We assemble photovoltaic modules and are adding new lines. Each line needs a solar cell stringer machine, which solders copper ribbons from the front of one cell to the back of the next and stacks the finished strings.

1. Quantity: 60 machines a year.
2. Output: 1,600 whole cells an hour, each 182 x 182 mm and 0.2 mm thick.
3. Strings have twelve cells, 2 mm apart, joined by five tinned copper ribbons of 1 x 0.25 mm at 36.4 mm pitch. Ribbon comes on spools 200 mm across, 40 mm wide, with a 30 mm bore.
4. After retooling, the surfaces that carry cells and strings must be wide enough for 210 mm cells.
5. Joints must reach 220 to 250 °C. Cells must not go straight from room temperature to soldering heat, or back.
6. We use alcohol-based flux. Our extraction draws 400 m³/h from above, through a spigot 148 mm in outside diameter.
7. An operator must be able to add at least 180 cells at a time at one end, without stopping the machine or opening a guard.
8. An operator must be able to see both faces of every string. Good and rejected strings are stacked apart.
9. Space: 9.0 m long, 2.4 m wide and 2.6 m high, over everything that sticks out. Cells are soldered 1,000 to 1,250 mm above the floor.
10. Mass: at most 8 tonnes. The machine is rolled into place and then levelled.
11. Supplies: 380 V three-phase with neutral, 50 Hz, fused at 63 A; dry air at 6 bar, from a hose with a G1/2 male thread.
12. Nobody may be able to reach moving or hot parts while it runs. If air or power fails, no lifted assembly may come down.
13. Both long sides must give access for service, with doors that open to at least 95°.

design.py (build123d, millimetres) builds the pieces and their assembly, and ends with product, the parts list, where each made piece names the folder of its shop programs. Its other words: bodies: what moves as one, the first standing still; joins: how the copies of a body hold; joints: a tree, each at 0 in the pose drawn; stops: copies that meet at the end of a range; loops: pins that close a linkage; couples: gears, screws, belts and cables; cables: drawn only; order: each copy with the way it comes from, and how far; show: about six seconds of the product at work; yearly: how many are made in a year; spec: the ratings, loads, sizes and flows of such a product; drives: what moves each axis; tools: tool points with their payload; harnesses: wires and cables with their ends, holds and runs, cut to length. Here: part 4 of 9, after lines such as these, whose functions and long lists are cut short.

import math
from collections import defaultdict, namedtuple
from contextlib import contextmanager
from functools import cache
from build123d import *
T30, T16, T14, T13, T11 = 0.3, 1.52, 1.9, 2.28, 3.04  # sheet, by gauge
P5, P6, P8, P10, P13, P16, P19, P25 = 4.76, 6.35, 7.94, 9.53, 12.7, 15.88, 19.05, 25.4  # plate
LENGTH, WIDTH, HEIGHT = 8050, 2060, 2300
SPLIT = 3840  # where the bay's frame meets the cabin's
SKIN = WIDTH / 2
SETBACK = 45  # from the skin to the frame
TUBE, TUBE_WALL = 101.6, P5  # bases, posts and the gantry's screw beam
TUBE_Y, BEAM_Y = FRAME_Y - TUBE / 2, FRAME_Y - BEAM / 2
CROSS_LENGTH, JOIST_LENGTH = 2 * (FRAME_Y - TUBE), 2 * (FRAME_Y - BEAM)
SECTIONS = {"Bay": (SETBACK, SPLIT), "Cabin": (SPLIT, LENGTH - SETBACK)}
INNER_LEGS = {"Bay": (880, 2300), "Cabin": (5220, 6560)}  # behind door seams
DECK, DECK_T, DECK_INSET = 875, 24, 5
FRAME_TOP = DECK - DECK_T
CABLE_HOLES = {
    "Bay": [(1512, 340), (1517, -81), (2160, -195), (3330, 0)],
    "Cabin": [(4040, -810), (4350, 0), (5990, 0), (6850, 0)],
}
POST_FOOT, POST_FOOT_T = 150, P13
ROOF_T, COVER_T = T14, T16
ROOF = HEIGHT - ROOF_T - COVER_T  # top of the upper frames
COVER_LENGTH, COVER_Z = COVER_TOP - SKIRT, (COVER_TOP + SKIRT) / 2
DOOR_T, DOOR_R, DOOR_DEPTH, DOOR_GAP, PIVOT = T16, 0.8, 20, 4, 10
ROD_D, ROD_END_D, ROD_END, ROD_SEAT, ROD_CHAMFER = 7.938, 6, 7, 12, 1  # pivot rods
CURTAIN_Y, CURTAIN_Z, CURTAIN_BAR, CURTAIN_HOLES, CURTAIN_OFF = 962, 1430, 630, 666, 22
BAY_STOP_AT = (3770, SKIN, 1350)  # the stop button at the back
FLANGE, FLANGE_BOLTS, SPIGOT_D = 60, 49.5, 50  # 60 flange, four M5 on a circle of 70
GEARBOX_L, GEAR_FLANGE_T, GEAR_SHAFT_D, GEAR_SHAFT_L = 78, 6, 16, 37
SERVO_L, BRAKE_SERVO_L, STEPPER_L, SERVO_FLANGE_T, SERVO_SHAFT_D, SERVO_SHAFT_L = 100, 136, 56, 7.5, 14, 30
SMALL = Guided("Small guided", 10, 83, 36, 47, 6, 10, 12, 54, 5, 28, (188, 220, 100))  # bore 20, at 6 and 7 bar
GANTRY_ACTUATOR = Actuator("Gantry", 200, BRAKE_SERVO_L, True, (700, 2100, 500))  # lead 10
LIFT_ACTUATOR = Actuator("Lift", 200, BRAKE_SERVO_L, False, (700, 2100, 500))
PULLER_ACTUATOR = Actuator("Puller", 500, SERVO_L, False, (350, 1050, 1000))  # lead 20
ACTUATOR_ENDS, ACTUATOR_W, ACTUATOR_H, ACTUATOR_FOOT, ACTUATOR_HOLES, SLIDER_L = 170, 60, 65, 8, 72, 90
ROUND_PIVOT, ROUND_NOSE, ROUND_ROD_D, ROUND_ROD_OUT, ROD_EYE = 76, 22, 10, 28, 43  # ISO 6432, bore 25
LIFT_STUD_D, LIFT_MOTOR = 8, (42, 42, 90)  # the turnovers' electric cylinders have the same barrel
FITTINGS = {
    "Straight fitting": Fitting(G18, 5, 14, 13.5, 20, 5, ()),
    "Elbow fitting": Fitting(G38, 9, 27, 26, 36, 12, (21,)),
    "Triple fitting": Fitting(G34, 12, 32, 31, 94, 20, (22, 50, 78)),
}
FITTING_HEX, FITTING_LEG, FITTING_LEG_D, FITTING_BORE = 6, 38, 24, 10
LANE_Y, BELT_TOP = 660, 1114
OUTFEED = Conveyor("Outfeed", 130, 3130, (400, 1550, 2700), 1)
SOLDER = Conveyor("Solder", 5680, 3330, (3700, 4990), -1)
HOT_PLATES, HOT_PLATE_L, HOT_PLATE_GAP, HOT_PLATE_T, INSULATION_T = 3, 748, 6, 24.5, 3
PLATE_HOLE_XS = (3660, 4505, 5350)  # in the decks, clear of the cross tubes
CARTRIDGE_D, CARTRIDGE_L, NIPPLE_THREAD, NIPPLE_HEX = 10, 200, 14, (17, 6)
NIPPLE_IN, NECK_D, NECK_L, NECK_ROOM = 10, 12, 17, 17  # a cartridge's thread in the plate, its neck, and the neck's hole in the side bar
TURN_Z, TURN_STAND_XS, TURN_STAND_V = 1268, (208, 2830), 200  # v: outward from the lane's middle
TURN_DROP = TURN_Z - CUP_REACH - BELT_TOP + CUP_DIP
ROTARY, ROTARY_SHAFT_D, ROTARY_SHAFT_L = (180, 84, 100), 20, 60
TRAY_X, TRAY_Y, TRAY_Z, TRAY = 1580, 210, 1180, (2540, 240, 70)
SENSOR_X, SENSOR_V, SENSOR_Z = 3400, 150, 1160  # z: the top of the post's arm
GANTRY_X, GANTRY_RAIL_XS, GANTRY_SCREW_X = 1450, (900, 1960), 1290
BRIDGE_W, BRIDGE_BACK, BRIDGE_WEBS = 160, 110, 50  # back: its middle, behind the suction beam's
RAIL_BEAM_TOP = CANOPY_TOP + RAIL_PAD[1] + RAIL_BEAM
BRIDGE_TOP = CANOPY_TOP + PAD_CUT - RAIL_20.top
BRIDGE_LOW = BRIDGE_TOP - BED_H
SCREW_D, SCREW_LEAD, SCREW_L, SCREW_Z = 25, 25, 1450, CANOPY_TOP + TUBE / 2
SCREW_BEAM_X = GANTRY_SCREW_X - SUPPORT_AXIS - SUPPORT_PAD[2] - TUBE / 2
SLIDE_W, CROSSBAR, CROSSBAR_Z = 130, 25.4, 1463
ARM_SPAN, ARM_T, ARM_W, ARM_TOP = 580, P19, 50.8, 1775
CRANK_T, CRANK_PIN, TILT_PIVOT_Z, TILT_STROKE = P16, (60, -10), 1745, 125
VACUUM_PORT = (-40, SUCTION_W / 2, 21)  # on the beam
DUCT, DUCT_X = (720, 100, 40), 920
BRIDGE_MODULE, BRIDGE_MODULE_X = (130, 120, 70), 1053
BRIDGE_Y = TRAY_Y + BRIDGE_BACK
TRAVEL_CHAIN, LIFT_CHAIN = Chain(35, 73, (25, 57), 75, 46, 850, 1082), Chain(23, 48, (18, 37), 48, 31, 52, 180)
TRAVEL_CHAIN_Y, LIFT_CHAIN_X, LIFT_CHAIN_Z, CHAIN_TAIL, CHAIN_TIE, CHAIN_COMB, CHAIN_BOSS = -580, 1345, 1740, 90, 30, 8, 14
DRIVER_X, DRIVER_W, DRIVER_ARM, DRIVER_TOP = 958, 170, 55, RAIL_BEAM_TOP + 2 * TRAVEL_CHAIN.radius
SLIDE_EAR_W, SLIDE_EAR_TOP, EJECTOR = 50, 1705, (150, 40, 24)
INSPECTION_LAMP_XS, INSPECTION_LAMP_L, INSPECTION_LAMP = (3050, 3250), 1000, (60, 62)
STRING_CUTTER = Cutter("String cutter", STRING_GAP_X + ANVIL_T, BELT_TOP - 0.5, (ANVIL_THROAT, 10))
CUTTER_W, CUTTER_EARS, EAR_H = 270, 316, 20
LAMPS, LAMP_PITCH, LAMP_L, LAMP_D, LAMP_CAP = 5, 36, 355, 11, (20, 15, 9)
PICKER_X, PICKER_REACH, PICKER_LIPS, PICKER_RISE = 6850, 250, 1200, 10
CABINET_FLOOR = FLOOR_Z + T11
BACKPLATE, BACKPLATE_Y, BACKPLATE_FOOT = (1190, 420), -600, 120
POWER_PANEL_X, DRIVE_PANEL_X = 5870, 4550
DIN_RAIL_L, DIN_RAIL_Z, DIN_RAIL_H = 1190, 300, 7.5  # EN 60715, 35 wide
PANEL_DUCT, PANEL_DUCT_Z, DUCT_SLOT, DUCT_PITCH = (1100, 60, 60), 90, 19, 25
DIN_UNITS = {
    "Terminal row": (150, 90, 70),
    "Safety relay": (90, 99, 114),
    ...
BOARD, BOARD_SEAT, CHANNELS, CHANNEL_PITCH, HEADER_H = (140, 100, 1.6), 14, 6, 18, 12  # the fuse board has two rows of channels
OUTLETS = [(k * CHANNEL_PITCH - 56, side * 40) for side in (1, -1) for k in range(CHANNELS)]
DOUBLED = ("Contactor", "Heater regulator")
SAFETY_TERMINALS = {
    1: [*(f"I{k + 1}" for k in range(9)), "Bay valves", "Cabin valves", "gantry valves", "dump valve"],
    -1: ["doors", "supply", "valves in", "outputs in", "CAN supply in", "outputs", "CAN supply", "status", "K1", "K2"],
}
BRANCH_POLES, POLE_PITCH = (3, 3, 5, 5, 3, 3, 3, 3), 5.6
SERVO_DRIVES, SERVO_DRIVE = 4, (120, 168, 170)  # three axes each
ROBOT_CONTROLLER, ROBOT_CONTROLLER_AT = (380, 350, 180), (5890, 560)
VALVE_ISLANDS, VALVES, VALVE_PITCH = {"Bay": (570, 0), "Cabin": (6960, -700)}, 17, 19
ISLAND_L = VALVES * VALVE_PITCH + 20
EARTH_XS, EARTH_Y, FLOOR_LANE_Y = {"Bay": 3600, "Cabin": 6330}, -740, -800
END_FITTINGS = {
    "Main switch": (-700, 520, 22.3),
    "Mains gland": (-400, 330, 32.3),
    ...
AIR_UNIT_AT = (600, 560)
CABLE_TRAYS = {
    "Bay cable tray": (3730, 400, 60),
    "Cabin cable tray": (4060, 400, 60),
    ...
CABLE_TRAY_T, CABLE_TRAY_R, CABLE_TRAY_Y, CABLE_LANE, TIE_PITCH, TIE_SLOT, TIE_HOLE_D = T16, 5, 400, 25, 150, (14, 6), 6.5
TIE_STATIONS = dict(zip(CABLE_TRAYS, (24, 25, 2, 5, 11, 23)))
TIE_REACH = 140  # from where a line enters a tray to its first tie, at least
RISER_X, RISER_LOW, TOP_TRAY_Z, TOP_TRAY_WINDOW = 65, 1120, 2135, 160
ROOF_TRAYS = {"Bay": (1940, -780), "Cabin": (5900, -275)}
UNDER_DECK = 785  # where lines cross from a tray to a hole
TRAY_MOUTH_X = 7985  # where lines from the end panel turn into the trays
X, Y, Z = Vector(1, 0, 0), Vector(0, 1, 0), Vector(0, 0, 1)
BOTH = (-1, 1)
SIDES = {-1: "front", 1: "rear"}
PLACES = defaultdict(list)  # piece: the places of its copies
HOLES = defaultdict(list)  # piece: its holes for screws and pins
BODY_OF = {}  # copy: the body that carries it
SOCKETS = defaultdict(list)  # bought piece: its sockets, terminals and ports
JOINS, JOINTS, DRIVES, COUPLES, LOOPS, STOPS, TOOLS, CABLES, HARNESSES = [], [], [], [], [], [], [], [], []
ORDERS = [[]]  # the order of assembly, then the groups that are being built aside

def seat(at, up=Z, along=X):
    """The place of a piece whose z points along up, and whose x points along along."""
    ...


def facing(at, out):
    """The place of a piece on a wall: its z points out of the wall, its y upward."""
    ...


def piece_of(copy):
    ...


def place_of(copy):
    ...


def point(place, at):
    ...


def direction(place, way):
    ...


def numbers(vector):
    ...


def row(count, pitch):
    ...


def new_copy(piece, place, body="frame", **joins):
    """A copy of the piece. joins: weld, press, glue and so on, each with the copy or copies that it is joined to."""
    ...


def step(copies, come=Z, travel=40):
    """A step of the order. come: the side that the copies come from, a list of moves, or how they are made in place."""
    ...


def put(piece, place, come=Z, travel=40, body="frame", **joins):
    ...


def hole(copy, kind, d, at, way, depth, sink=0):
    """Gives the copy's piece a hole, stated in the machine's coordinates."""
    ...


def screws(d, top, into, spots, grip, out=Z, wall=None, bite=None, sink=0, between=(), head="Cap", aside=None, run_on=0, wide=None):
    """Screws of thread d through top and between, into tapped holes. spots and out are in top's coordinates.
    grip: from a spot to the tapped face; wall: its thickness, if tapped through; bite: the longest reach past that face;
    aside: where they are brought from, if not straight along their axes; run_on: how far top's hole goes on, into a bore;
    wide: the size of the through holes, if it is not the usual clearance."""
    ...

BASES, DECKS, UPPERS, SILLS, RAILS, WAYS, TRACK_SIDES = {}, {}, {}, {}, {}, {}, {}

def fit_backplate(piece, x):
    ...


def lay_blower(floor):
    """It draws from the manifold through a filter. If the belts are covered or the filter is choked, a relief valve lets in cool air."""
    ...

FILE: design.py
def lay_cabinets():
    panel = fit_backplate("Power backplate", POWER_PANEL_X)
    duct = put("Panel duct", place_of(panel) * Pos(0, PANEL_DUCT_Z), -Y)
    screws(5, duct, panel, [(u, 0, 2) for u in row(2, 900)], 2, wall=T11, bite=8, head="Button")
    place = place_of(panel) * Pos(0, DIN_RAIL_Z)
    rail = put("Top hat rail", place, -Y)
    screws(5, rail, panel, [(u, 0, 1) for u in row(3, 500)], 1, wall=T11, bite=9, head="Button")
    x, units = -DIN_RAIL_L / 2, []
    for piece in ("End stop", *DIN_UNITS):
        for _ in range(1 + (piece in DOUBLED)):
            units.append(new_copy(piece, place * Pos(x + DIN_UNITS[piece][0] / 2, 0, DIN_RAIL_H), **{"clamp" if piece == "End stop" else "snap": rail}))
            x += DIN_UNITS[piece][0]
    for unit in sorted(units[1:-1], key=lambda copy: DIN_UNITS[piece_of(copy)][2]):  # the shallow ones first
        step([unit], -Y, 160)
    for e, unit in zip(BOTH, (units[0], units[-1])):
        step([unit], [X * e * 20, -Y * 160])
    put("Fuse board", place_of("Board holder-1") * Pos(0, 0, BOARD_SEAT), -Y, 160, snap="Board holder-1")
    panel = fit_backplate("Drive backplate", DRIVE_PANEL_X)
    for x in row(SERVO_DRIVES, 200):
        unit = put("Servo drive", place_of(panel) * Pos(x, DIN_RAIL_Z), -Y)
        screws(5, unit, panel, [(0, y, 4) for y in row(2, SERVO_DRIVE[1] - 12)], 4, wall=T11, bite=6, head="Button")
    floor = BASES["Cabin"].floor
    unit = put("Robot controller", Pos(*ROBOT_CONTROLLER_AT, CABINET_FLOOR), Y, 700)
    screws(6, unit, floor, [(x, 0, 3) for x in row(2, ROBOT_CONTROLLER[0] + 24)], 3, wall=T11, bite=9)
    lay_blower(floor)
    for name, at in VALVE_ISLANDS.items():
        unit = put("Valve island", Pos(*at, CABINET_FLOOR), travel=620)
        screws(6, unit, BASES[name].floor, [(x, 0, 3) for x in row(2, ISLAND_L + 24)], 3, wall=T11, bite=9)
        earth = Vector(EARTH_XS[name], EARTH_Y, CABINET_FLOOR)
        put("Earth stud", Pos(earth + Z))
        hole(BASES[name].floor, "tapped", 6, earth, -Z, T11)


def lay_end_fittings(panel):
    """Mains, air, stop button and signal lamp at the loading end."""
    for piece, (y, z, d) in END_FITTINGS.items():
        put(piece, facing((LENGTH, y, z), X), X, 80, clamp=panel)
        hole(panel, "plain", d, (LENGTH, y, z), -X, T14)
    put("Main switch block", facing((LENGTH - T14, *END_FITTINGS["Main switch"][:2]), -X), [-X * 300, -Y * 500], clamp="Main switch-1")
    unit = put("Air service unit", facing((LENGTH - T14, *AIR_UNIT_AT), -X), [-X * 300, Y * 600])
    screws(6, panel, unit, [(AIR_UNIT_AT[0], AIR_UNIT_AT[1] + z - COVER_Z, 0) for z in row(2, 80)], T14, wall=10, head="Button")


# ---- Wiring and hoses
# A socket's size and the height of its collar, how far its plug stands out, and the pitch of its pins.
Plug = namedtuple("Plug", "size collar length pitch")
PLUGS = {
    "M8": Plug(8, 7, 30, 0),
    "M12": Plug(12, 9, 40, 0),
    "M12 power": Plug(12, 9, 46, 0),
    "M17": Plug(17, 9, 52, 0),
    "M23": Plug(23, 12, 64, 0),
    "RJ45": Plug(14, 0, 22, 1.8),
    "D-sub": Plug(16, 0, 34, 3.6),
    "pluggable 5.08": Plug(16, 0, 10, 5.2),
    "ferrule": Plug(4, 0, 5, 7),
    "fitting": Plug(11, 12, 0, 0),
    "lead": Plug(0, 0, 0, 0),
    "open": Plug(0, 0, 0, 0),
    "spade 4.8": Plug(0, 0, 12, 0),
    "ring M4": Plug(0, 0, 11, 0),
    "ring M6": Plug(0, 0, 11, 0),
}
# The pin that each core takes in a round plug, by its colour.
ROUND_PINS = {"brown": 1, "white": 2, "blue": 3, "black": 4}  # M8 and M12 to IEC 60947-5-2, and L-coded M12 power
CAN_PINS = {"brown": 2, "blue": 3, "white": 4, "black": 5}  # M12 to CiA 303-1; the screen takes pin 1
SERVO_PLUGS = ("motor", "M17", 7), ("encoder", "M12", 8)
# bend: the radius that it is laid to; cores: the net and colour of each, unless it is ready-made. Single wires have no "cable" in their kind.
Line = namedtuple("Line", "kind d bend cores sleeved", defaults=[(), False])
PHASES, NEUTRAL, EARTH = (("L1", "brown"), ("L2", "black"), ("L3", "grey")), ("N", "blue"), ("PE", "green-yellow")
SINGLE_PHASE, DC = (("L", "brown"), NEUTRAL, EARTH), (("+24V", "brown"), ("0V", "blue"))
WINDINGS = (("U", "brown"), ("V", "black"), ("W", "grey"), EARTH)
MAINS_AMPS = 40  # all branches together, on each phase
MAINS = Line("5x16 cable", 22.5, 85, (*PHASES, NEUTRAL, EARTH))
THREE_PHASE = Line("5x2.5 cable", 10.6, 40, MAINS.cores)
BRANCH = Line("3x2.5 cable", 8.5, 35, SINGLE_PHASE)
FAN_CORD = Line("3x0.75 cable", 5.7, 30, SINGLE_PHASE)
MOTOR = Line("4x0.75 screened chain cable", 6.9, 40, WINDINGS)
BRAKE_MOTOR = Line("6x0.75 screened chain cable", 8, 45, (*WINDINGS, ("BRAKE+", "red"), ("BRAKE-", "white")))
ENCODER = Line("8x0.25 screened chain cable", 6.8, 40)
SUPPLY = Line("2x1 chain cable", 6.1, 25, DC)
VALVE_SUPPLY = Line("4x1 chain cable", 7, 30, (*DC, ("SAFE +24V", "black"), ("SAFE 0V", "white")))
LIFT_LEAD = Line("5x0.5 cable", 6, 25)
REED_LEAD = Line("4x0.25 flex cable", 4.8, 24, (*DC, ("IN", "black"), ("OUT", "white")))
SIGNAL = Line("4x0.25 cable", 4.8, 22, (*DC, ("A", "black"), ("B", "white")))
DOOR_LEAD = SIGNAL._replace(cores=(("A IN", "brown"), ("A OUT", "white"), ("B IN", "blue"), ("B OUT", "black")))  # two contacts, each in its own chain
SERIAL = Line("4x0.25 screened cable", 5.2, 25, SIGNAL.cores)
DRUM_LEAD = Line("4x0.34 flex cable", 5, 22, (*DC, ("RUN", "black"), ("REVERSE", "white")))
SPOOL_BUS = Line("4x0.75 screened cable", 6.9, 40, (*DC, ("CAN H", "white"), ("CAN L", "black")))
COIL_LEAD = Line("2x0.25 flex cable", 4, 20, DC)
PYROMETER_LEAD = Line("4x0.25 PTFE flex cable", 4.8, 24, SIGNAL.cores)
CORDSET = Line("5x0.25 chain cable", 5, 25)
LAMP_WIRE, CONDUIT_BORE, CONDUIT_D = Line("1 mm2 PTFE", 1.8, 10, sleeved=True), 10, 13
HEATER_LEAD = Line("5x0.75 PTFE cable", 6, 24, (*SINGLE_PHASE, ("TC+", "green"), ("TC-", "white")))
NETWORK = Line("Cat6 chain cable", 6.2, 32)
HOSES = {d: Line(f"grey PU hose {d}x{bore}", d, 4 * d) for d, bore in ((4, 2.5), (6, 4), (8, 6), (10, 7), (12, 9))}
HOT_HOSE = Line("white convoluted PTFE hose 16x13", 16, 60)

End = namedtuple("End", "name at out length facts")  # length: that of its plug
# at: on the face that looks along out; wall: how deep its two holes go; early: it is put on with its piece, before others close it in.
Tie = namedtuple("Tie", "on at along out wall by early")
LINES = []  # of the harness that is being laid


def driven(name):
    """The case of the motor or cylinder that drives a joint."""
    return next(facts["by"][0] for facts in DRIVES if facts["joint"] == name)


def nearest(piece, at):
    return min((f"{piece}-{k + 1}" for k in range(len(PLACES[piece]))), key=lambda copy: (place_of(copy).position - at).length)


def socket(copy, label, by, at, out, pins=0, across=X, pitch=None, **more):
    """The end of a line on a copy; at, out and across are in its piece's coordinates."""
    plug, place, at = PLUGS[by], place_of(copy), Vector(at)
    tapped = any((Vector(h.at) + Vector(h.way) * depth - at).length < 0.01 for h in HOLES[piece_of(copy)] for depth in (0, h.depth))
    if plug.size and not tapped:
        at += out * plug.collar
        drawn = (plug, pins, pitch or plug.pitch, Location(Plane(at, z_dir=out)) if plug.collar else seat(at, out, across))
        if all((other[-1].position - at).length > 0.01 for other in SOCKETS[piece_of(copy)]):
            SOCKETS[piece_of(copy)].append(drawn)
    facts = {"on": copy, "by": f"{by} {pins}" if pins and by not in ("ferrule", "RJ45") else by, "at": numbers(point(place, at)), "out": numbers(direction(place, out)), **more}
    facts |= {"row": numbers(direction(place, across))} if plug.pitch else {}
    facts |= {"pitch": pitch or plug.pitch} if by == "ferrule" else {}
    facts |= {"fitted_in_place": True} if by in ("ferrule", "pluggable 5.08") else {}  # wired once the cable is drawn in
    return End(f"{copy} {label}".strip(), point(place, at), direction(place, out), plug.length, facts)


def push_in(fitting, leg=0, **more):
    """The end of a hose in a fitting: in one of its legs, or else on its axis."""
    kind, place = FITTINGS[piece_of(fitting)], place_of(fitting)
    at, out, depth = ((FITTING_LEG, 0, kind.legs[leg]), X, FITTING_LEG) if kind.legs else ((0, 0, kind.length), Z, kind.length)
    hole(fitting, "plain", min(kind.bore, FITTING_BORE), point(place, at), direction(place, -out), depth)
    return socket(fitting, str(leg + 1), "fitting", at, out, **more)


def tie(on, at, along, out, wall=0, by="tie", early=False):
    return Tie(on, *(tuple(numbers(v)) for v in (at, along, out)), wall, by, early)


def spot_of(stop):
    """Where a line passes a point, a tie, or the straight stretch before an end."""
    return stop.at + stop.out * (stop.length + 30) if isinstance(stop, End) else Vector(stop.at if isinstance(stop, Tie) else stop)


def tie_stations(piece):
    return row(TIE_STATIONS[piece], TIE_PITCH)


def on_lane(tray, lane, at=None, height=CABLE_LANE):
    """The nearest place to at on one of a tray's lanes."""
    (length, width, _), place = CABLE_TRAYS[piece_of(tray)], place_of(tray)
    lanes = sorted(row(width // CABLE_LANE - 1, CABLE_LANE), reverse=place.position.Y > 0)  # counted from the outside
    u = 0 if at is None else point(place.inverse(), at).X
    return point(place, (max(-length / 2, min(u, length / 2)), lanes[lane % len(lanes)], height))


def tray_tie(tray, lane, at):
    """A tie through the slots that are nearest to at."""
    place = place_of(tray)
    station = min((point(place, (u, 0, 0)) for u in tie_stations(piece_of(tray))), key=lambda p: (p - at).length)
    return tie(tray, on_lane(tray, lane, station, CABLE_TRAY_T), direction(place, X), direction(place, Z))


def along_tray(tray, lane, source, target, alone):
    """Over the rim or through the open end, along the lane between two ties, and out again.
    alone: the line has no other tray, and is tied here even if it only crosses."""
    (length, _, deep), place = CABLE_TRAYS[piece_of(tray)], place_of(tray)
    u0, u1 = (point(place.inverse(), at).X for at in (source, target))
    way = math.copysign(1, u1 - u0)

    def at(u, height=CABLE_LANE):
        return on_lane(tray, lane, point(place, (u, 0, 0)), height)

    stations = [u for u in tie_stations(piece_of(tray))[:: int(way)] if min(u0, u1) + TIE_REACH < u < max(u0, u1) - TIE_REACH]
    if alone and not stations:
        stations = [min(tie_stations(piece_of(tray)), key=lambda u: abs(2 * u - u0 - u1))]
        u0, u1 = (stations[0] + e * way * max(TIE_REACH, e * way * (u - stations[0])) for e, u in zip(BOTH, (u0, u1)))
    ties = [tray_tie(tray, lane, at(u)) for u in stations[:: max(1, len(stations) - 1)]]
    first, last = ([at(u)] if abs(u) > length / 2 - 20 else [at(u, deep + 32), at(u + inward * 80)][: 1 + bool(ties)] for u, inward in ((u0, way), (u1, -way)))
    return [*first, *ties, *last[::-1]]


def trays_under_deck(source, target):
    """The trays from one place to another; lines change sides in the cabin's base."""
    ends = [("Bay" if at.X < SPLIT else "Cabin", 1 if (at.Y or other.Y) > 0 else -1) for at, other in ((source, target), (target, source))]
    crossing = [("Cabin", ends[0][1]), "cross", ("Cabin", ends[1][1])] * (ends[0][1] != ends[1][1])
    return [WAYS[key] for key in dict.fromkeys([ends[0], *crossing, ends[1]])]


def line(kind, *stops, amps=0, pin=1):
    """A cable, wire or hose from one end to the other, by points, ties and trays; ... stands for the trays under the decks.
    pin: where its cores begin at the first end."""
    LINES.append((kind, list(stops), amps, pin))


def route(stops, lane):
    """The stops of a line, with points and ties in place of its trays."""
    if ... in stops:
        k = stops.index(...)
        stops[k : k + 1] = trays_under_deck(spot_of(stops[k - 1]), spot_of(stops[k + 1]))
    path = []
    for stop, after in zip(stops, [*stops[1:], None]):
        if isinstance(stop, str):
            target = on_lane(after, lane, on_lane(stop, lane, on_lane(after, lane))) if isinstance(after, str) else spot_of(after)
            path += along_tray(stop, lane, spot_of(path[-1]), target, sum(isinstance(other, str) for other in stops) == 1)
        else:
            path.append(stop if isinstance(stop, (End, Tie)) else Vector(stop))
    return path


def laid_length(spots, radius):
    """The length of a path whose corners are rounded."""
    legs = [b - a for a, b in zip(spots, spots[1:]) if (b - a).length > 0.01]
    length = sum(leg.length for leg in legs)
    for a, b in zip(legs, legs[1:]):
        if (half := math.radians(a.get_angle(b)) / 2) > 0.01:
            length -= 2 * min(radius * math.tan(half), a.length, b.length) * (1 - half / math.tan(half))
    return length


def stretches(paths):
    """The runs of a harness: for two holds or ends, the points between them and the lines that pass."""
    ties = dict.fromkeys(stop for _, path in paths for stop in path if isinstance(stop, Tie))
    runs = {}
    for kind, path in paths:
        last, points = path[0], []
        for stop in path[1:]:
            if isinstance(stop, Vector):
                points.append(stop)
                continue
            a, b = spot_of(last), spot_of(stop)
            passed = [t for t in ties if not points and t not in (last, stop) and (spot_of(t) - a).length + (spot_of(t) - b).length < (b - a).length + 0.001]
            for hold in (*sorted(passed, key=lambda t: (spot_of(t) - a).length), stop):
                key = frozenset(h.name if isinstance(h, End) else h for h in (last, hold))
                runs.setdefault(key, (last, points, hold, []))[-1].append(kind)
                last, points = hold, []
    return list(runs.values())


def is_wire(kind):
    return "mm2" in kind.kind


def cover(kinds):
    """Single wires on the mains are sleeved, or if they are many, drawn into a conduit; other lines are tied together."""
    if kinds[0].sleeved:
        return f"conduit {CONDUIT_BORE}" if len(kinds) > LAMPS + 1 else "sleeve"
    return "ties" if len(kinds) > 1 else ""


def bundle(kinds):
    """How far across some lines are together."""
    sizes = [kind.d for kind in kinds for _ in (kind.cores if is_wire(kind) else "1")]
    return CONDUIT_D if "conduit" in cover(kinds) else math.hypot(*sizes) * (1.2 if len(sizes) > 1 else 1) + kinds[0].sleeved


def pin_at(end, kind, colour, in_turn):
    """A core's pin: in a round plug the one that the standard gives it, elsewhere the next in turn."""
    pins = CAN_PINS if kind == SPOOL_BUS else ROUND_PINS
    return str(pins[colour] if end.facts.get("by", "").startswith(("M8", "M12")) else in_turn)

@contextmanager
def harness(name, lane=0):
    """The lines that are given inside are bundled, take one lane of each tray, and are laid at this step of the order."""
    LINES.clear()
    yield
    runs = stretches([(kind, route(stops, lane)) for kind, stops, _, _ in LINES])
    across, holds, labels = defaultdict(float), {}, {}
    for a, _, b, kinds in runs:
        for hold in (h for h in (a, b) if isinstance(h, Tie)):
            across[hold] = max(across[hold], bundle(kinds))
    for hold, d in across.items():
        at, out = Vector(hold.at), Vector(hold.out)
        labels[hold] = f"t{len(labels) + 1}"
        by = {"tie": {"tie": hold.on}, "gland": {"by": hold.on}}.get(hold.by, {"by": hold.by, "on": hold.on})
        holds[labels[hold]] = by | {"at": numbers(at + out * d / 2), "along": list(hold.along)} | ({"after": hold.on} if hold.early else {})
        for side in BOTH if hold.wall else ():
            hole(hold.on, "plain", TIE_HOLE_D, at + out.cross(Vector(hold.along)) * side * 9, -out, hold.wall)

    def lead(stop, toward, radius):
        """A run's first two points: behind the plug or in the tie, and a bend's radius on."""
        if isinstance(stop, End):
            return [stop.at + stop.out * (stop.length + reach) for reach in (0, radius)]
        at, along = Vector(holds[labels[stop]]["at"]), Vector(stop.along)
        return [at, at + along * max(-radius, min((toward - at).dot(along) / 2, radius))]

    facts = {"name": name, "after": ORDERS[0][-1]["put"][-1], "ends": {}, "holds": holds, "runs": [], "wires": [], "cables": []}
    for a, points, b, kinds in runs:
        radius, pieces = max(*(kind.bend for kind in kinds), 3 * CONDUIT_D * ("conduit" in cover(kinds))), [piece_of(h.on) for h in (a, b) if isinstance(h, Tie)]
        spots = [*lead(a, spot_of([*points, b][0]), radius), *points, *lead(b, spot_of([a, *points][-1]), radius)[::-1]]
        how = {"cover": cover(kinds)} if cover(kinds) else {}
        if len(pieces) == 2 and a.on == b.on and pieces[0] in (*CABLE_TRAYS, "Bridge duct", "Panel duct"):
            how["in"], spots = a.on, [spots[0], spots[-1]]
        if len(pieces) == 2 and "chain" in pieces[0]:
            how, radius = {"chain": True}, (points[0] - points[1]).length / 2
        first, last = (h.name if isinstance(h, End) else labels[h] for h in (a, b))
        facts["runs"].append({"via": [first, math.ceil(laid_length(spots, radius)), *([round(v) for v in p] for p in spots[1:-1]), last], **how})
    for kind, (a, *_, b), amps, pin in LINES:
        facts["ends"] |= {a.name: a.facts, b.name: b.facts}
        cores = [
            [net, pin_at(a, kind, colour, pin + k), pin_at(b, kind, colour, k + 1), colour, amps * (net != "PE")]
            for k, (net, colour) in enumerate(kind.cores)
        ]
        if is_wire(kind):
            facts["wires"] += [[net, f"{a.name}.{i}", f"{b.name}.{j}", f"{kind.kind} {colour}", load] for net, i, j, colour, load in cores]
        else:
            facts["cables"].append({"kind": kind.kind, "d": kind.d, "from": a.name, "to": b.name} | ({"cores": cores} if cores else {"amps": amps}))
    HARNESSES.append(facts)


def through_deck(x, y, d=0):
    """From under a deck up through a hole: one of its own if d is given."""
    if d:
        hole(DECKS["Bay" if x < SPLIT else "Cabin"], "plain", d, (x, y, DECK), -Z, DECK_T)
    return Vector(x, y, UNDER_DECK + 15), Vector(x, y, DECK + 15)


def rising(end, reach=40):
    """From a socket in a base up to the trays' rims."""
    ahead = end.at + end.out * (end.length + reach)
    return end, *[ahead] * (end.out.Z < 0.5), Vector(ahead.X, ahead.Y, UNDER_DECK)


def up_the_riser(*ways):
    return ..., *through_deck(*CABLE_HOLES["Cabin"][0]), *(WAYS[key] for key in ("riser", "top", *ways))


# ---- The cabinet's terminals
def terminal(copy, label, x, side, pins, across=Z, pitch=None, **more):
    """Cage terminals on the upper or lower shoulder of a unit on the rail."""
    _, high, deep = DIN_UNITS[piece_of(copy)]
    return socket(copy, label, "ferrule", (x, side * high / 2, min(0.35 * deep, 30)), Y * side, pins, across, pitch, **more)


def front_socket(copy, label, by, pins, x, y):
    return socket(copy, label, by, (x, y, DIN_UNITS[piece_of(copy)][2] - 5), Z, pins, keyed="numbered markers")


def controller_io(k, pins=4):
    return rising(terminal("Controller-1", f"X{k + 1}", row(15, 12)[k], 1, pins))


def controller_port(k):
    return rising(front_socket("Controller-1", f"port {k + 1}", "RJ45", 8, row(9, 21)[k], 0))


def breaker(k):
    """The terminals of a branch: its phases, neutral and earth."""
    pins = BRANCH_POLES[k]
    middle = sum(BRANCH_POLES[:k]) + (pins - sum(BRANCH_POLES)) / 2
    return terminal("Branch breakers-1", f"Q{k + 1}", middle * POLE_PITCH, 1, pins, X, POLE_PITCH, after="Branch breakers-1")


def board_end(ref, at, length):
    return End(ref, point(place_of("Fuse board-1"), (*at, BOARD[2] + HEADER_H)), -Y, length, {"board": "Fuse board-1", "ref": ref, "keyed": "coding pins", "fitted_in_place": True})


def fused(k):
    """A channel of the fuse board, and a cable for it."""
    return SUPPLY._replace(cores=((f"OUT{k}", "brown"), DC[1])), board_end(f"J{k}", OUTLETS[k - 1], 10)


def fused_up(k):
    kind, outlet = fused(k)
    return kind, *rising(outlet, 55 if k <= CHANNELS else 80)


def by_duct(a, b):
    """From one terminal to another: a short link hangs under the rail, a long one is tied in the duct below."""
    duct, way = nearest("Panel duct", a.at), math.copysign(1, b.at.X - a.at.X)
    slots = [point(place_of(duct), (u, 2 - PANEL_DUCT[1] / 2, PANEL_DUCT[2] / 2)) for u in row(PANEL_DUCT[0] // DUCT_PITCH, DUCT_PITCH)]
    drops = []
    for end, onward in ((a, way), (b, -way)):
        slot, ahead = min(slots, key=lambda p: abs(p.X - end.at.X)), end.at + end.out * (end.length + 45)
        drops.append([end, *[ahead] * (end.out.Z > -0.5), Vector(ahead.X, ahead.Y, slot.Z + 120)])
        if abs(b.at.X - a.at.X) > 170:
            if end.out.Z > -0.5:  # from a plug in front it swings back, to drop upright through its slot
                drops[-1][-1:] = [ahead - Z * 40, slot + Z * 105]
            drops[-1] += [slot + Z * 70, slot + Z * 8, tie(duct, slot + X * onward * 2 * DUCT_PITCH, X, Z, 2)]
    return *drops[0], *drops[1][::-1]


def loop(a, b, reach):
    """From one terminal to its neighbour in a U."""
    far = max((end.at + end.out * end.length).dot(a.out) for end in (a, b)) + reach
    return a, *(end.at + a.out * (far - end.at.dot(a.out)) for end in (a, b)), b


def valve(name, k, port):
    island = nearest("Valve island", Vector(VALVE_ISLANDS[name]))
    return socket(island, f"{k + 1}{'AB'[port]}", "fitting", (row(VALVES, VALVE_PITCH)[k], row(2, 40)[port], 70), Z)


def valve_hose(name, k, port, s=0):
    """From a valve to the trays; in the bay it goes straight to the tray of its lane."""
    end = valve(name, k, port)
    return end, Vector(end.at.X, s * 140 if name == "Bay" else end.at.Y, UNDER_DECK), ...


def island_lead(name, k, s=0, pins=4):
    """From the socket between a station's ports to the trays."""
    end = socket(nearest("Valve island", Vector(VALVE_ISLANDS[name])), f"X{k + 1}", "M8", (row(VALVES, VALVE_PITCH)[k], 0, 70), Z, pins, keyed="numbered markers")
    return end, Vector(end.at.X, s * 140 if name == "Bay" else end.at.Y, UNDER_DECK), ...


def regulator_terminal(number, label, x, pins):
    """Terminals on a heater regulator's top, near its front."""
    return socket(f"Heater regulator-{number}", label, "ferrule", (x, DIN_UNITS["Heater regulator"][1] / 2, 92), Y, pins)


def safety_terminal(label, pins=4):
    """A terminal of the safety relay: those on top serve the field, those below the panel."""
    side, labels = next((side, labels) for side, labels in SAFETY_TERMINALS.items() if label in labels)
    return terminal("Safety relay-1", label, row(len(labels), DIN_UNITS["Safety relay"][0] / len(labels))[labels.index(label)], side, pins)


def wire_axis(number, axis, sockets, *way, brake=False):
    """The motor and encoder cables from one axis of a servo drive."""
    unit, x, deep = f"Servo drive-{number}", row(3, SERVO_DRIVE[0] / 3)[axis], SERVO_DRIVE[2]
    power = socket(unit, f"motor {axis + 1}", "pluggable 5.08", (x - 9, -25, deep), Z, 6, Y, keyed="coding pins")
    signal = socket(unit, f"encoder {axis + 1}", "D-sub", (x + 9, 25, deep), Z, 9, Y, keyed="numbered markers")
    line(BRAKE_MOTOR if brake else MOTOR, *rising(power, 75), *way, *sockets[0], amps=2.8)
    line(ENCODER, *rising(signal, 50), *way, *sockets[1], amps=0.2)


def motor_sockets(copy, length, plugs=SERVO_PLUGS):
    return [[socket(copy, label, by, (FLANGE / 2, 0, z - length), X, pins)] for (label, by, pins), z in zip(plugs, (60, 28))]


def actuator_sockets(unit, name):
    """On the motor's side, or on its end if the actuator stands upright with the motor in line."""
    end = -(unit.stroke + ACTUATOR_ENDS) / 2
    if unit.folded:
        spots = [((end + unit.motor + 20 - u, 90, 1), -Z) for u in (0, 32)]
    elif unit == PULLER_ACTUATOR:
        spots = [((end - unit.motor + 20 - u, 0, 1 + FLANGE), Z) for u in (0, 32)]
    else:
        spots = [((end - 40 - unit.motor, v, 1 + FLANGE / 2), -X) for v in row(2, 30)]
    return [[socket(driven(name), label, by, *spot, pins)] for (label, by, pins), spot in zip(SERVO_PLUGS, spots)]


def guided_ports(unit, name, out):
    """A guided cylinder has ports in both sides; these are the two that look along out."""
    side = X * round(direction(place_of(driven(name)), X).dot(out))
    return [socket(driven(name), label, "fitting", side * unit.width / 2 + Z * z, side) for label, z in (("A", unit.body - unit.stroke - 27), ("B", unit.body - 10))]


def reed_socket(unit, name, out):
    """The common socket of a guided cylinder's two end switches lies between its ports; those of a puller have no room for a plug, and have a lead."""
    side = X * round(direction(place_of(driven(name)), X).dot(out))
    by, pins = ("lead", 0) if name.endswith(("gripper", "puller lift")) else ("M8", 4)
    return socket(driven(name), "switches", by, side * unit.width / 2 + Z * (unit.body - unit.stroke / 2 - 18.5), side, pins)


def cylinder_lines(unit, name, out, island, k, s=0):
    """Both hoses of a guided cylinder and its switches' lead: the kind, the start and the end of each."""
    for port, end in enumerate(guided_ports(unit, name, out)):
        yield HOSES[6], valve_hose(island, k, port, s), end
    yield REED_LEAD, island_lead(island, k, s), reed_socket(unit, name, out)


def round_ports(copy, stroke, out, **more):
    return [socket(copy, label, "fitting", out * 14.5 + Z * z, out, **more) for label, z in (("A", 20.5 - ROUND_PIVOT - stroke), ("B", -8.5))]


def cutter_tie(kind, s, face):
    """On either face of the inner leg of a cutter's frame."""
    at = Vector(kind.x + P19 * (face > 0), s * (LANE_Y - CUTTER_W / 2 + 20), DECK + 105)
    return tie(nearest(f"{kind.name} frame", at), at, Z, X * face, P19)


def pipe_cutter(kind, s, island, k):
    held = cutter_tie(kind, s, -1)
    _, y, _ = held.at
    for lead, start, end in cylinder_lines(SMALL, f"{SIDES[s]} {kind.name.lower()}", Y * -s, island, k, s):
        beside = [(kind.x - 18, y - s * 36, z) for z in (1070, end.at.Z)]
        line(lead, *start, *through_deck(kind.x - 22, y, 25), held, *beside, end)


# ---- The bay's harnesses
def wire_belt_motors():
    with harness("Belt motors", 4):
        for number, kind in enumerate((OUTFEED, SOLDER), 1):
            for axis, s in enumerate(BOTH):
                sockets = motor_sockets(driven(f"{SIDES[s]} {kind.name.lower()} belt"), GEARBOX_L + SERVO_L)
                y = min(abs(sum(ends[0].at.Y for ends in sockets)) / 2, CROSS_LENGTH / 2 - 28)
                wire_axis(number, axis, sockets, ..., *through_deck(kind.drive_x, s * round(y), 50))


def wire_string_sensor(s):
    k, y = BOTH.index(s) + 1, s * (LANE_Y + SENSOR_V + P5)
    end = socket(f"String sensor-{k}", "", "lead", Z * 40, Z)
    way = [*through_deck(SENSOR_X - 45, s * 790, 20), (SENSOR_X - 45, y + s * 15, 930)]
    way += [tie(f"Sensor post-{k}", (SENSOR_X, y, SENSOR_Z - 60), Z, Y * s, P5), (SENSOR_X, y + s * 3, end.at.Z + 30), end.at + Z * 30]
    with harness(f"{SIDES[s].capitalize()} string sensor", 13):
        line(SIGNAL, *controller_io(k), ..., *way, end, amps=0.05)


def wire_lift_cylinder(s, k, station):
    """The lead of a turnover's electric cylinder. Returns its way through the deck to the tie on its stand."""
    x = TURN_STAND_XS[k]
    cylinder, upright = (nearest(piece, Vector(x, s * LANE_Y)) for piece in ("Lift cylinder", "Turnover upright"))
    held = tie(upright, (x, s * (LANE_Y + TURN_STAND_V - 38), DECK + 65), Z, -X, P13, early=True)
    end = socket(cylinder, "", "lead", (0, -s * LIFT_MOTOR[1] / 2, -ROUND_PIVOT - TURN_DROP + 24), Y * -s)
    x, y = round(end.at.X), s * (LANE_Y + TURN_STAND_V - 55)
    way = [(x + 110, y, UNDER_DECK), *through_deck(x, y, 30), held]
    line(LIFT_LEAD, *island_lead("Bay", station, s, 5), *way, (x + 12, y - s * 5, end.at.Z - 5), end, amps=1)
    return way


def pipe_bay(s):
    """A lane's turnover and string cutter. The rotary actuator's lines bow out above their tie as the beam sinks."""
    first, side, rotary = 7 * (s > 0), SIDES[s].capitalize(), driven(f"{SIDES[s]} turnover")

    def bow(end):
        y = s * (LANE_Y + 175)
        return (end.at.X - end.length, y, 1110), (end.at.X, y + s * end.length / 2, end.at.Z)

    with harness(f"{side} far lift cylinder", 13):
        wire_lift_cylinder(s, 1, first + 4)
    with harness(f"{side} bay hoses", 13):
        way = wire_lift_cylinder(s, 0, first + 3)
        for k, (label, z) in enumerate(zip(("A", "B", "vacuum"), row(3, 24))):
            end = socket(rotary, label, "fitting", (s * ROTARY[0] / 2, 0, z - ROTARY[2] / 2), X * s)
            line(HOSES[6], *valve_hose("Bay", first + k // 2, k % 2, s), *way, *bow(end), end)
        end = socket(rotary, "switches", "M8", (s * ROTARY[0] / 2, -24, -ROTARY[2] / 2), X * s, 4)
        line(REED_LEAD, *island_lead("Bay", first, s), *way, *bow(end), end)
        pipe_cutter(STRING_CUTTER, s, "Bay", first + 5)


def up_a_post(s, k):
    """Through a bay's top tube, its deck and a post's foot into the post."""
    post, tube = UPPERS["Bay"].posts[s][k], BASES["Bay"].tops[s]
    x, y, mouth = place_of(post).position.X, s * TUBE_Y, place_of(post).position.X + (200, -200)[k]
    hole(tube, "plain", 25, (mouth, y, FRAME_TOP - TUBE), Z, TUBE_WALL)
    hole(tube, "plain", 25, (x, y, FRAME_TOP), -Z, TUBE_WALL)
    hole(nearest("Post foot", Vector(x, y)), "plain", 30, (x, y, DECK), Z, POST_FOOT_T)
    return (mouth, s * 680, UNDER_DECK), (mouth, s * 860, 690), (mouth, y, 690), (mouth, y, UNDER_DECK), *through_deck(x, y, 30)


def wire_guards():
    """Light curtains, end barrier and stop buttons, to the safety relay. The bay's button is plugged before it goes into its post."""
    inputs = (rising(safety_terminal(label)) for label in SAFETY_TERMINALS[1])
    for s in BOTH:
        with harness(f"{SIDES[s].capitalize()} guards", 6 + (s > 0)):
            for k, post in enumerate(UPPERS["Bay"].posts[s]):
                bar = nearest("Light curtain", place_of(post).position)
                end = socket(bar, "", "M12", (0, -CURTAIN_BAR / 2, CURTAIN_OFF + 17), -Y, 4)
                face, out = place_of(bar).position - Z * (CURTAIN_BAR / 2 + 90), direction(place_of(bar), Z)
                hole(post, "plain", 20, face - out * COVER_T * k, -out, TUBE_WALL)
                if k:
                    hole(f"{SIDES[s].capitalize()} post cover-1", "plain", 20, face, -out, COVER_T)
                line(SIGNAL, *next(inputs), ..., *up_a_post(s, k), face - out * 45, face + out * (CURTAIN_OFF + 17), end, amps=0.15)
            barrier = nearest("End barrier", Y * s * SKIN)
            line(SIGNAL, *next(inputs), ..., *up_a_post(s, 0), socket(barrier, "", "lead", -Z * 35, -Z), amps=0.05)
    with harness("Front stop button", 6):
        end = socket("Stop box-1", "", "lead", (0, 0, 0), -Z)
        hole(UPPERS["Bay"].posts[-1][0], "plain", 12, end.at, -X, TUBE_WALL)
        line(SIGNAL, *next(inputs), ..., *up_a_post(-1, 0), end.at - X * 30, end, amps=0.05)
    with harness("Loading end stop button", 6):
        end = socket("Stop button-1", "", "M12", -Z * 40, -Z, 4)
        line(SIGNAL, *next(inputs), ..., *through_deck(7870, end.at.Y, 25), (7900, end.at.Y, end.at.Z), end, amps=0.05)
    at, cover = Vector(BAY_STOP_AT), "Rear post cover-1"
    button = new_copy("Stop button", facing(at, Y), clamp=cover)
    hole(cover, "plain", END_FITTINGS["Stop button"][2], at, -Y, COVER_T)
    hole(UPPERS["Bay"].posts[1][1], "plain", 25, at - Y * SETBACK, -Y, TUBE_WALL)
    with harness("Bay stop button", 9):
        end = socket(button, "", "M12", -Z * 40, -Z, 4)
        line(SIGNAL, *next(inputs), ..., *up_a_post(1, 1), spot_of(end), end, amps=0.05)
    step([button], Y, 80)


def wire_gantry():
    """Up the riser and along the roof to the travel chain; over the bridge to the lift, and through its chain to the head."""
    (chain, driver, duct, lift_chain), x, top = ("Travel chain-1", "Chain driver-1", "Bridge duct-1", "Lift chain-1"), GANTRY_RAIL_XS[0], RAIL_BEAM_TOP
    outside, hop, duct_y, duct_z = ROOF_TRAYS["Bay"][1] - 105, ROOF - 45, BRIDGE_Y + (BRIDGE_W + DUCT[2]) / 2, BRIDGE_LOW - 28
    bend, comb, over = TRAVEL_CHAIN_Y + TRAVEL_CHAIN.bend + TRAVEL_CHAIN.radius, TRAVEL_CHAIN_Y + TRAVEL_CHAIN.moving - 22, DRIVER_TOP + 12
    to_bridge = [*up_the_riser("Bay"), (x, outside, hop), (x, outside, top + 20)]
    to_bridge += [tie(chain, (x, TRAVEL_CHAIN_Y - CHAIN_TIE, top + CHAIN_COMB), Y, Z, 3), (x, bend, top + 18), (x, bend, DRIVER_TOP + 18)]
    to_bridge += [tie(driver, (x, comb, DRIVER_TOP), Y, Z, T11), (x, comb - 65, over), (DRIVER_X + 90, comb - 65, over)]
    down = [tie(driver, (DRIVER_X + T11, BRIDGE_Y + 60, DRIVER_TOP - 60), Z, X, T11), (DRIVER_X + 25, duct_y, BRIDGE_TOP + 40), (DRIVER_X + 30, duct_y, duct_z + 8)]
    down += [tie(duct, (DRIVER_X + u, duct_y - DUCT[2] / 2 + 2, duct_z), X, Y, 2) for u in (120, 200)]
    in_duct, outlet = [(DRIVER_X + 70, BRIDGE_Y + 50, over), *down], Vector(LIFT_CHAIN_X - 110, duct_y - DUCT[2] / 2, duct_z)
    hole(duct, "plain", 32, (DRIVER_X + 25, duct_y, BRIDGE_TOP), -Z, 2)
    hole(duct, "plain", 50, outlet, Y, 2)
    back, low, ear = place_of(lift_chain).position.Y - 4, LIFT_CHAIN_Z - LIFT_CHAIN.bend - LIFT_CHAIN.radius, TRAY_Y + P13 / 2
    to_head = [outlet + Vector(-15, DUCT[2] / 2), (outlet.X + 30, back - 10, duct_z), (LIFT_CHAIN_X, back - 10, duct_z)]
    to_head += [tie(lift_chain, (LIFT_CHAIN_X, back, LIFT_CHAIN_Z + CHAIN_TIE), -Z, -Y, 4), (LIFT_CHAIN_X, back - 7, low), (LIFT_CHAIN_X, ear + 12, low)]
    to_head += [tie("Slide plate-1", (LIFT_CHAIN_X, ear, SLIDE_EAR_TOP - 8), -Z, Y, P13), *((LIFT_CHAIN_X, ear + v, SLIDE_EAR_TOP + 45) for v in (6, -70))]
    module, ejector = "Bridge module-1", "Vacuum ejector-1"
    plugs = (("bus", "M12", 8), ("power", "M12 power", 4), ("X1", "M12", 5))
    bus, power, outputs = (socket(module, label, by, (u, -25, BRIDGE_MODULE[2]), Z, pins) for (label, by, pins), u in zip(plugs, row(3, 36)))
    with harness("Gantry", 3):
        sockets = motor_sockets(driven("gantry travel"), SERVO_L)
        wire_axis(1, 2, sockets, *up_the_riser("Bay"), (GANTRY_SCREW_X + 150, outside, hop), (GANTRY_SCREW_X + 150, outside, SCREW_Z + 60))
        onward = [(DUCT_X + DUCT[0] / 2 + 40, duct_y - 5, duct_z), (GANTRY_X + 70, duct_y - 10, 1740)]
        wire_axis(2, 2, actuator_sockets(GANTRY_ACTUATOR, "gantry lift"), *to_bridge, *in_duct, *onward, brake=True)
        line(NETWORK, *controller_port(0), *to_bridge, bus)
        line(VALVE_SUPPLY, *rising(safety_terminal("gantry valves")), *to_bridge, power, amps=0.5)
        line(HOSES[8], *air_outlet(0), *to_bridge, *in_duct, *to_head, socket(ejector, "air", "fitting", (-62, EJECTOR[1] / 2, 13), Y))
        arch = [(outputs.at.X, outputs.at.Y, over - 30), (DRIVER_X + 20, BRIDGE_Y + 65, over - 30)]
        line(CORDSET, outputs, *arch, *down, *to_head, socket(ejector, "", "M8", (-36, EJECTOR[1] / 2, 13), Y, 5), amps=0.2)


def wire_gantry_limits():
    """Both leads rise through the screw's beam to the roof tray, the far one along the beam's top, and go on to the axis's drive."""
    x, top, inside = SCREW_BEAM_X, SCREW_Z + TUBE / 2, ROOF_TRAYS["Bay"][1] + 105
    ties = [tie("Screw beam-1", (x, y, top), Y, Z, TUBE_WALL) for y in row(6, 300)[1:]]
    for k, along_beam in enumerate(([], [(x, inside + 100, top + 50), *ties]), 1):
        end = socket(f"Limit switch-{k}", "", "lead", -Z * 35, -Z)
        way = [*up_the_riser("Bay"), (x, inside, ROOF - 45), *along_beam, (x, end.at.Y - 10, top + 45), (x, end.at.Y, top + 15)]
        with harness(f"Gantry limit switch {k}", k - 1):
            line(SIGNAL, *rising(drive_terminal(1, f"limit {k}", 15 * k - 45, 1, 4)), *way, end, amps=0.02)


def pipe_gantry_head():
    """From the ejector to the suction beam's gallery, and from its valve to both tilt cylinders."""
    ejector, inlet, bar = "Vacuum ejector-1", "Straight fitting-1", place_of("Gantry crossbar-1").position
    with harness("Gantry vacuum"):
        line(HOSES[8], *loop(socket(ejector, "vacuum", "fitting", (VACUUM_PORT[0] + 15, 0, EJECTOR[2]), Z), push_in(inlet, after=inlet), 100))
    for e, label in zip(BOTH, ("Left", "Right")):
        held = tie("Gantry crossbar-1", bar + Vector(e * 190, 0, CROSSBAR / 2), X, Z)
        with harness(f"{label} tilt hoses"):
            for v, end in zip(row(2, 18), round_ports(nearest("Tilt cylinder", bar + X * e * ARM_SPAN), TILT_STROKE, Y)):
                start = socket(ejector, f"{label} {end.name[-1]}", "fitting", (e * EJECTOR[0] / 2, v, 11), X * e)
                line(HOSES[6], start, held, bar + Vector(e * 250, -20, 20), (end.at.X - e * 25, end.at.Y - 70, bar.Z + 45), end.at - Y * 60, end)


def wire_cameras_and_lamps():
    hop = TOP_TRAY_Z + 62
    with harness("Cameras and lamps", 2):
        *bay, cabin = (socket(f"Camera-{k}", "", "RJ45", (28, 0, 30), Z, 8, Y) for k in (1, 2, 3))
        for k, s, camera, port in zip((1, 2), BOTH, bay, (8, 1)):
            end = socket(f"Inspection lamp-{k}", "", "M12 power", (-s * (INSPECTION_LAMP_L / 2 - 60), INSPECTION_LAMP[0] / 2, 35), Y, 4)
            line(*fused_up(k + 1), *up_the_riser(), (SPLIT - 40, end.at.Y, hop), end.at + Z * 120, end, amps=1.75)
            line(NETWORK, *controller_port(port), *up_the_riser(), (SPLIT - 40, camera.at.Y, hop), (camera.at.X, camera.at.Y, hop), camera, amps=0.1)
        line(NETWORK, *controller_port(2), *up_the_riser("Cabin"), (cabin.at.X, 0, ROOF - 45), cabin, amps=0.1)
        end = socket("Signal lamp-1", "", "M12", -Z * 25, -Z, 5)
        line(CORDSET, *controller_io(12, 5), *up_the_riser("Cabin"), (7830, ROOF_TRAYS["Cabin"][1], hop), end, amps=0.2)


def wire_hot_plates():
    """Each plate's suction hose and heater leads come up through one hole."""
    leads = []
    for number, s in enumerate(BOTH, 1):
        with harness(f"Plate suction {number}", 12):
            for k, x in enumerate(PLATE_HOLE_XS):
                middle = PLACES["Hot plate"][(number - 1) * HOT_PLATES + k].position
                start, end = push_in(f"Triple fitting-{number}", k), push_in(nearest("Elbow fitting", middle))
                up = through_deck(x, round(end.at.Y - s * 25), 40)
                line(HOT_HOSE, start, (start.at.X, start.at.Y + 60 * (s > 0), UNDER_DECK), ..., *up, end)
                leads += [(number, 2 * k + j, up, nearest("Cartridge heater", middle + X * dx)) for j, dx in enumerate(row(2, HOT_PLATE_L / 2))]
    with harness("Heaters", 9):
        for number, k, up, heater in leads:
            start = front_socket(f"Heater regulator-{number}", f"X{k + 1}", "pluggable 5.08", 5, row(2, 32)[k % 2], 33 - 22 * (k // 2))
            end = socket(heater, "", "lead", Z * (NECK_L + NIPPLE_HEX[1]), Z)
            line(HEATER_LEAD, *rising(start, 45 + 13 * (k // 2)), ..., *up, end.at + end.out * 30, end, amps=2.8)


def door_rod(copy):
    """The pivot rod of the door that carries a copy."""
    return next(other for other, body in BODY_OF.items() if body == BODY_OF[copy] and "pivot rod" in other.lower())


def on_door(copy, at, along):
    """A tie on an adhesive base, inside the door that carries a copy. at lies in the plane of the pivots."""
    door, out = next(other for other, body in BODY_OF.items() if body == BODY_OF[copy]), direction(place_of(copy), Z)
    return tie(door, at + out * (PIVOT - DOOR_T), along, -out, by="glue")


def on_floor(x, y=FLOOR_LANE_Y, along=X):
    """A tie on a base's floor; it keeps clear of the cross tubes below, on the side of the power panel."""
    for leg in (*INNER_LEGS["Bay"], SPLIT - TUBE / 2, SPLIT + TUBE / 2, *INNER_LEGS["Cabin"]):
        if abs(x - leg) < TUBE / 2 + 15:
            x = leg + math.copysign(TUBE / 2 + 15, POWER_PANEL_X - leg)
    return tie(BASES["Bay" if x < SPLIT else "Cabin"].floor, (round(x), y, CABINET_FLOOR), along, Z, T11)


def wire_door_fans():
    """Along the floors' front edge; each cord is tied to its door's pivot rod, and twists there."""
    row_x = place_of("Terminal row-1").position.X + 45
    with harness("Door fans"):
        for k, place in enumerate(sorted(PLACES["Filter fan"], key=lambda p: p.position.X)):
            fan, out = nearest("Filter fan", place.position), direction(place, Z)
            rod = door_rod(fan)
            pivot = Vector(*numbers(place_of(rod).position)[:2], 0)
            across = direction(place, X) * math.copysign(1, (place.position - pivot).dot(direction(place, X)))
            foot = pivot + across * 110 - out * 150 + Z * (CABINET_FLOOR + 25)
            start = terminal("Terminal row-1", f"fan {k + 1}", row(24, 6.2)[15 + k], -1, 3)
            way = math.copysign(1, foot.X - row_x)
            trunk = [(start.at.X, BACKPLATE_Y - 100, CABINET_FLOOR + 130), (start.at.X, FLOOR_LANE_Y + 30, CABINET_FLOOR + 15)]
            if abs(foot.X - row_x) > 300:
                trunk += [on_floor(row_x + way * 110), on_floor(max(foot.X - way * 90, 400))]
            if out.Y == 0:
                trunk += [(260, FLOOR_LANE_Y, CABINET_FLOOR + 8), on_floor(260, foot.Y - 120, Y), (260, foot.Y, CABINET_FLOOR + 8)] if foot.Y > 0 else []
            held = tie(rod, pivot + across * ROD_D / 2 + Z * 520, Z, across)
            end = socket(fan, "", "ferrule", (60, 76.5, -60), Y, 3, Z)
            over = [pivot + across * 12 - out * 4 + Z * 680, on_door(fan, pivot + across * 150 + Z * 680, across), end.at + Z * 150]
            line(FAN_CORD, start, *trunk, foot, pivot + across * 100 - out * 15 + Z * 320, pivot + across * 20 + Z * 430, held, *over, end, amps=0.2)


def wire_earth():
    with harness("Earth"):
        for k, name in enumerate(SECTIONS):
            start = terminal("Main breaker-1", f"PE {k + 1}", 32 + 8 * k, -1, 1)
            end = socket(f"Earth stud-{k + 1}", "", "ring M6", -Z, X)
            trunk = [on_floor(x, EARTH_Y + 30) for x in (6430, 5200, 4000, 3720)][: 1 if k else None]
            line(Line("16 mm2", 7.3, 22, [EARTH]), start, (start.at.X + 10, BACKPLATE_Y - 90, CABINET_FLOOR + 140), (start.at.X + 10, EARTH_Y + 30, CABINET_FLOOR + 8), *trunk, end)


def air_outlet(k):
    end = socket("Air service unit-1", f"out {k + 1}", "fitting", (77, row(3, 20)[k], 50), X)
    return end, end.at + end.out * 70, (TRAY_MOUTH_X, end.at.Y - 80, 680)


def wire_valve_islands():
    """Bus and supply of both islands, and their air."""
    islands = {name: nearest("Valve island", Vector(at)) for name, at in VALVE_ISLANDS.items()}

    def down_to(end, s):
        ahead = end.at + end.out * (end.length + 50)
        return (ahead.X, s * 100 if end.at.X < SPLIT else ahead.Y, UNDER_DECK), ahead, end

    with harness("Valve islands", 7):
        for k, (name, island) in enumerate(islands.items()):
            line(NETWORK, *controller_port(3 + 3 * k), ..., *down_to(socket(island, "bus", "M12", (-ISLAND_L / 2, -34, 17), -X, 8), -1))
            power = socket(island, "power", "M12 power", (-ISLAND_L / 2, 34, 17), -X, 4)
            line(VALVE_SUPPLY, *rising(safety_terminal(f"{name} valves")), ..., *down_to(power, -1), amps=4.5 if name == "Bay" else 1)
    with harness("Air supply", 1):
        inlet = socket("Air service unit-1", "in", "fitting", (-77, 0, 50), -X)
        line(HOSES[12], socket("Air inlet-1", "", "fitting", -Z * 4, -Z), (inlet.at.X - 20, END_FITTINGS["Air inlet"][0], inlet.at.Z - 60), inlet)
    with harness("Dump valve and pressure switch", 2):
        end = socket("Air service unit-1", "", "M12", (62, 65, 50), X, 5)
        line(CORDSET, *rising(safety_terminal("dump valve", 5)), ..., (TRAY_MOUTH_X, end.at.Y - 160, 690), end.at + end.out * 110, end, amps=0.2)
    for k, (name, island) in enumerate(islands.items(), 1):
        with harness(f"{name} air", k):
            line(HOSES[10], *air_outlet(k), ..., *down_to(socket(island, "air", "fitting", (ISLAND_L / 2, 34, 17), X), 1))


# ---- The cabin's harnesses
def hanging(x, y, reach):
    """From the front tray down in a U that takes up a lift's stroke, and up again at x, y."""
    return (x, y - reach, UNDER_DECK), (x, y - reach, UNDER_DECK - 170), (x, y, UNDER_DECK - 170)


def wire_cabin_axes():
    with harness("Pullers, jig swing and box lift", 5):
        for axis, s in enumerate(BOTH):
            sockets = actuator_sockets(PULLER_ACTUATOR, f"{SIDES[s]} puller")
            x, y = round(sockets[1][0].at.X) - 85, s * 850
            arches = [[(x, y, spot_of(end).Z + 12), spot_of(end) + Z * 12, end] for end, in sockets]
            wire_axis(3, axis, arches, ..., *through_deck(x, y, 50))
        sockets, (x, y) = motor_sockets(driven("jig swing"), GEARBOX_L + SERVO_L), CABLE_HOLES["Cabin"][1]
        wire_axis(3, 2, [[(x + 20, y, end.at.Z + 25), end] for end, in sockets], ..., *through_deck(x, y))
        sockets = actuator_sockets(LIFT_ACTUATOR, "box lift")
        under = [[(end.at.X, -30, UNDER_DECK), (end.at.X, -30, 380), (end.at.X, end.at.Y, 380), end] for end, in sockets]
        wire_axis(4, 2, under, ..., brake=True)


def wire_picker():
    with harness("Picker", 2):
        sockets, hop, x = actuator_sockets(LIFT_ACTUATOR, "picker lift"), ROOF - 45, PICKER_X - 330
        wire_axis(4, 0, sockets, *up_the_riser("Cabin"), (sockets[0][0].at.X, -40, hop), brake=True)
        sockets = motor_sockets(driven("picker turn"), GEARBOX_L + SERVO_L)
        wire_axis(4, 1, [[(x, 0, end.at.Z - 55), (x + 110, 0, end.at.Z - 55), end] for end, in sockets], *up_the_riser("Cabin"), (x + 60, -40, hop))
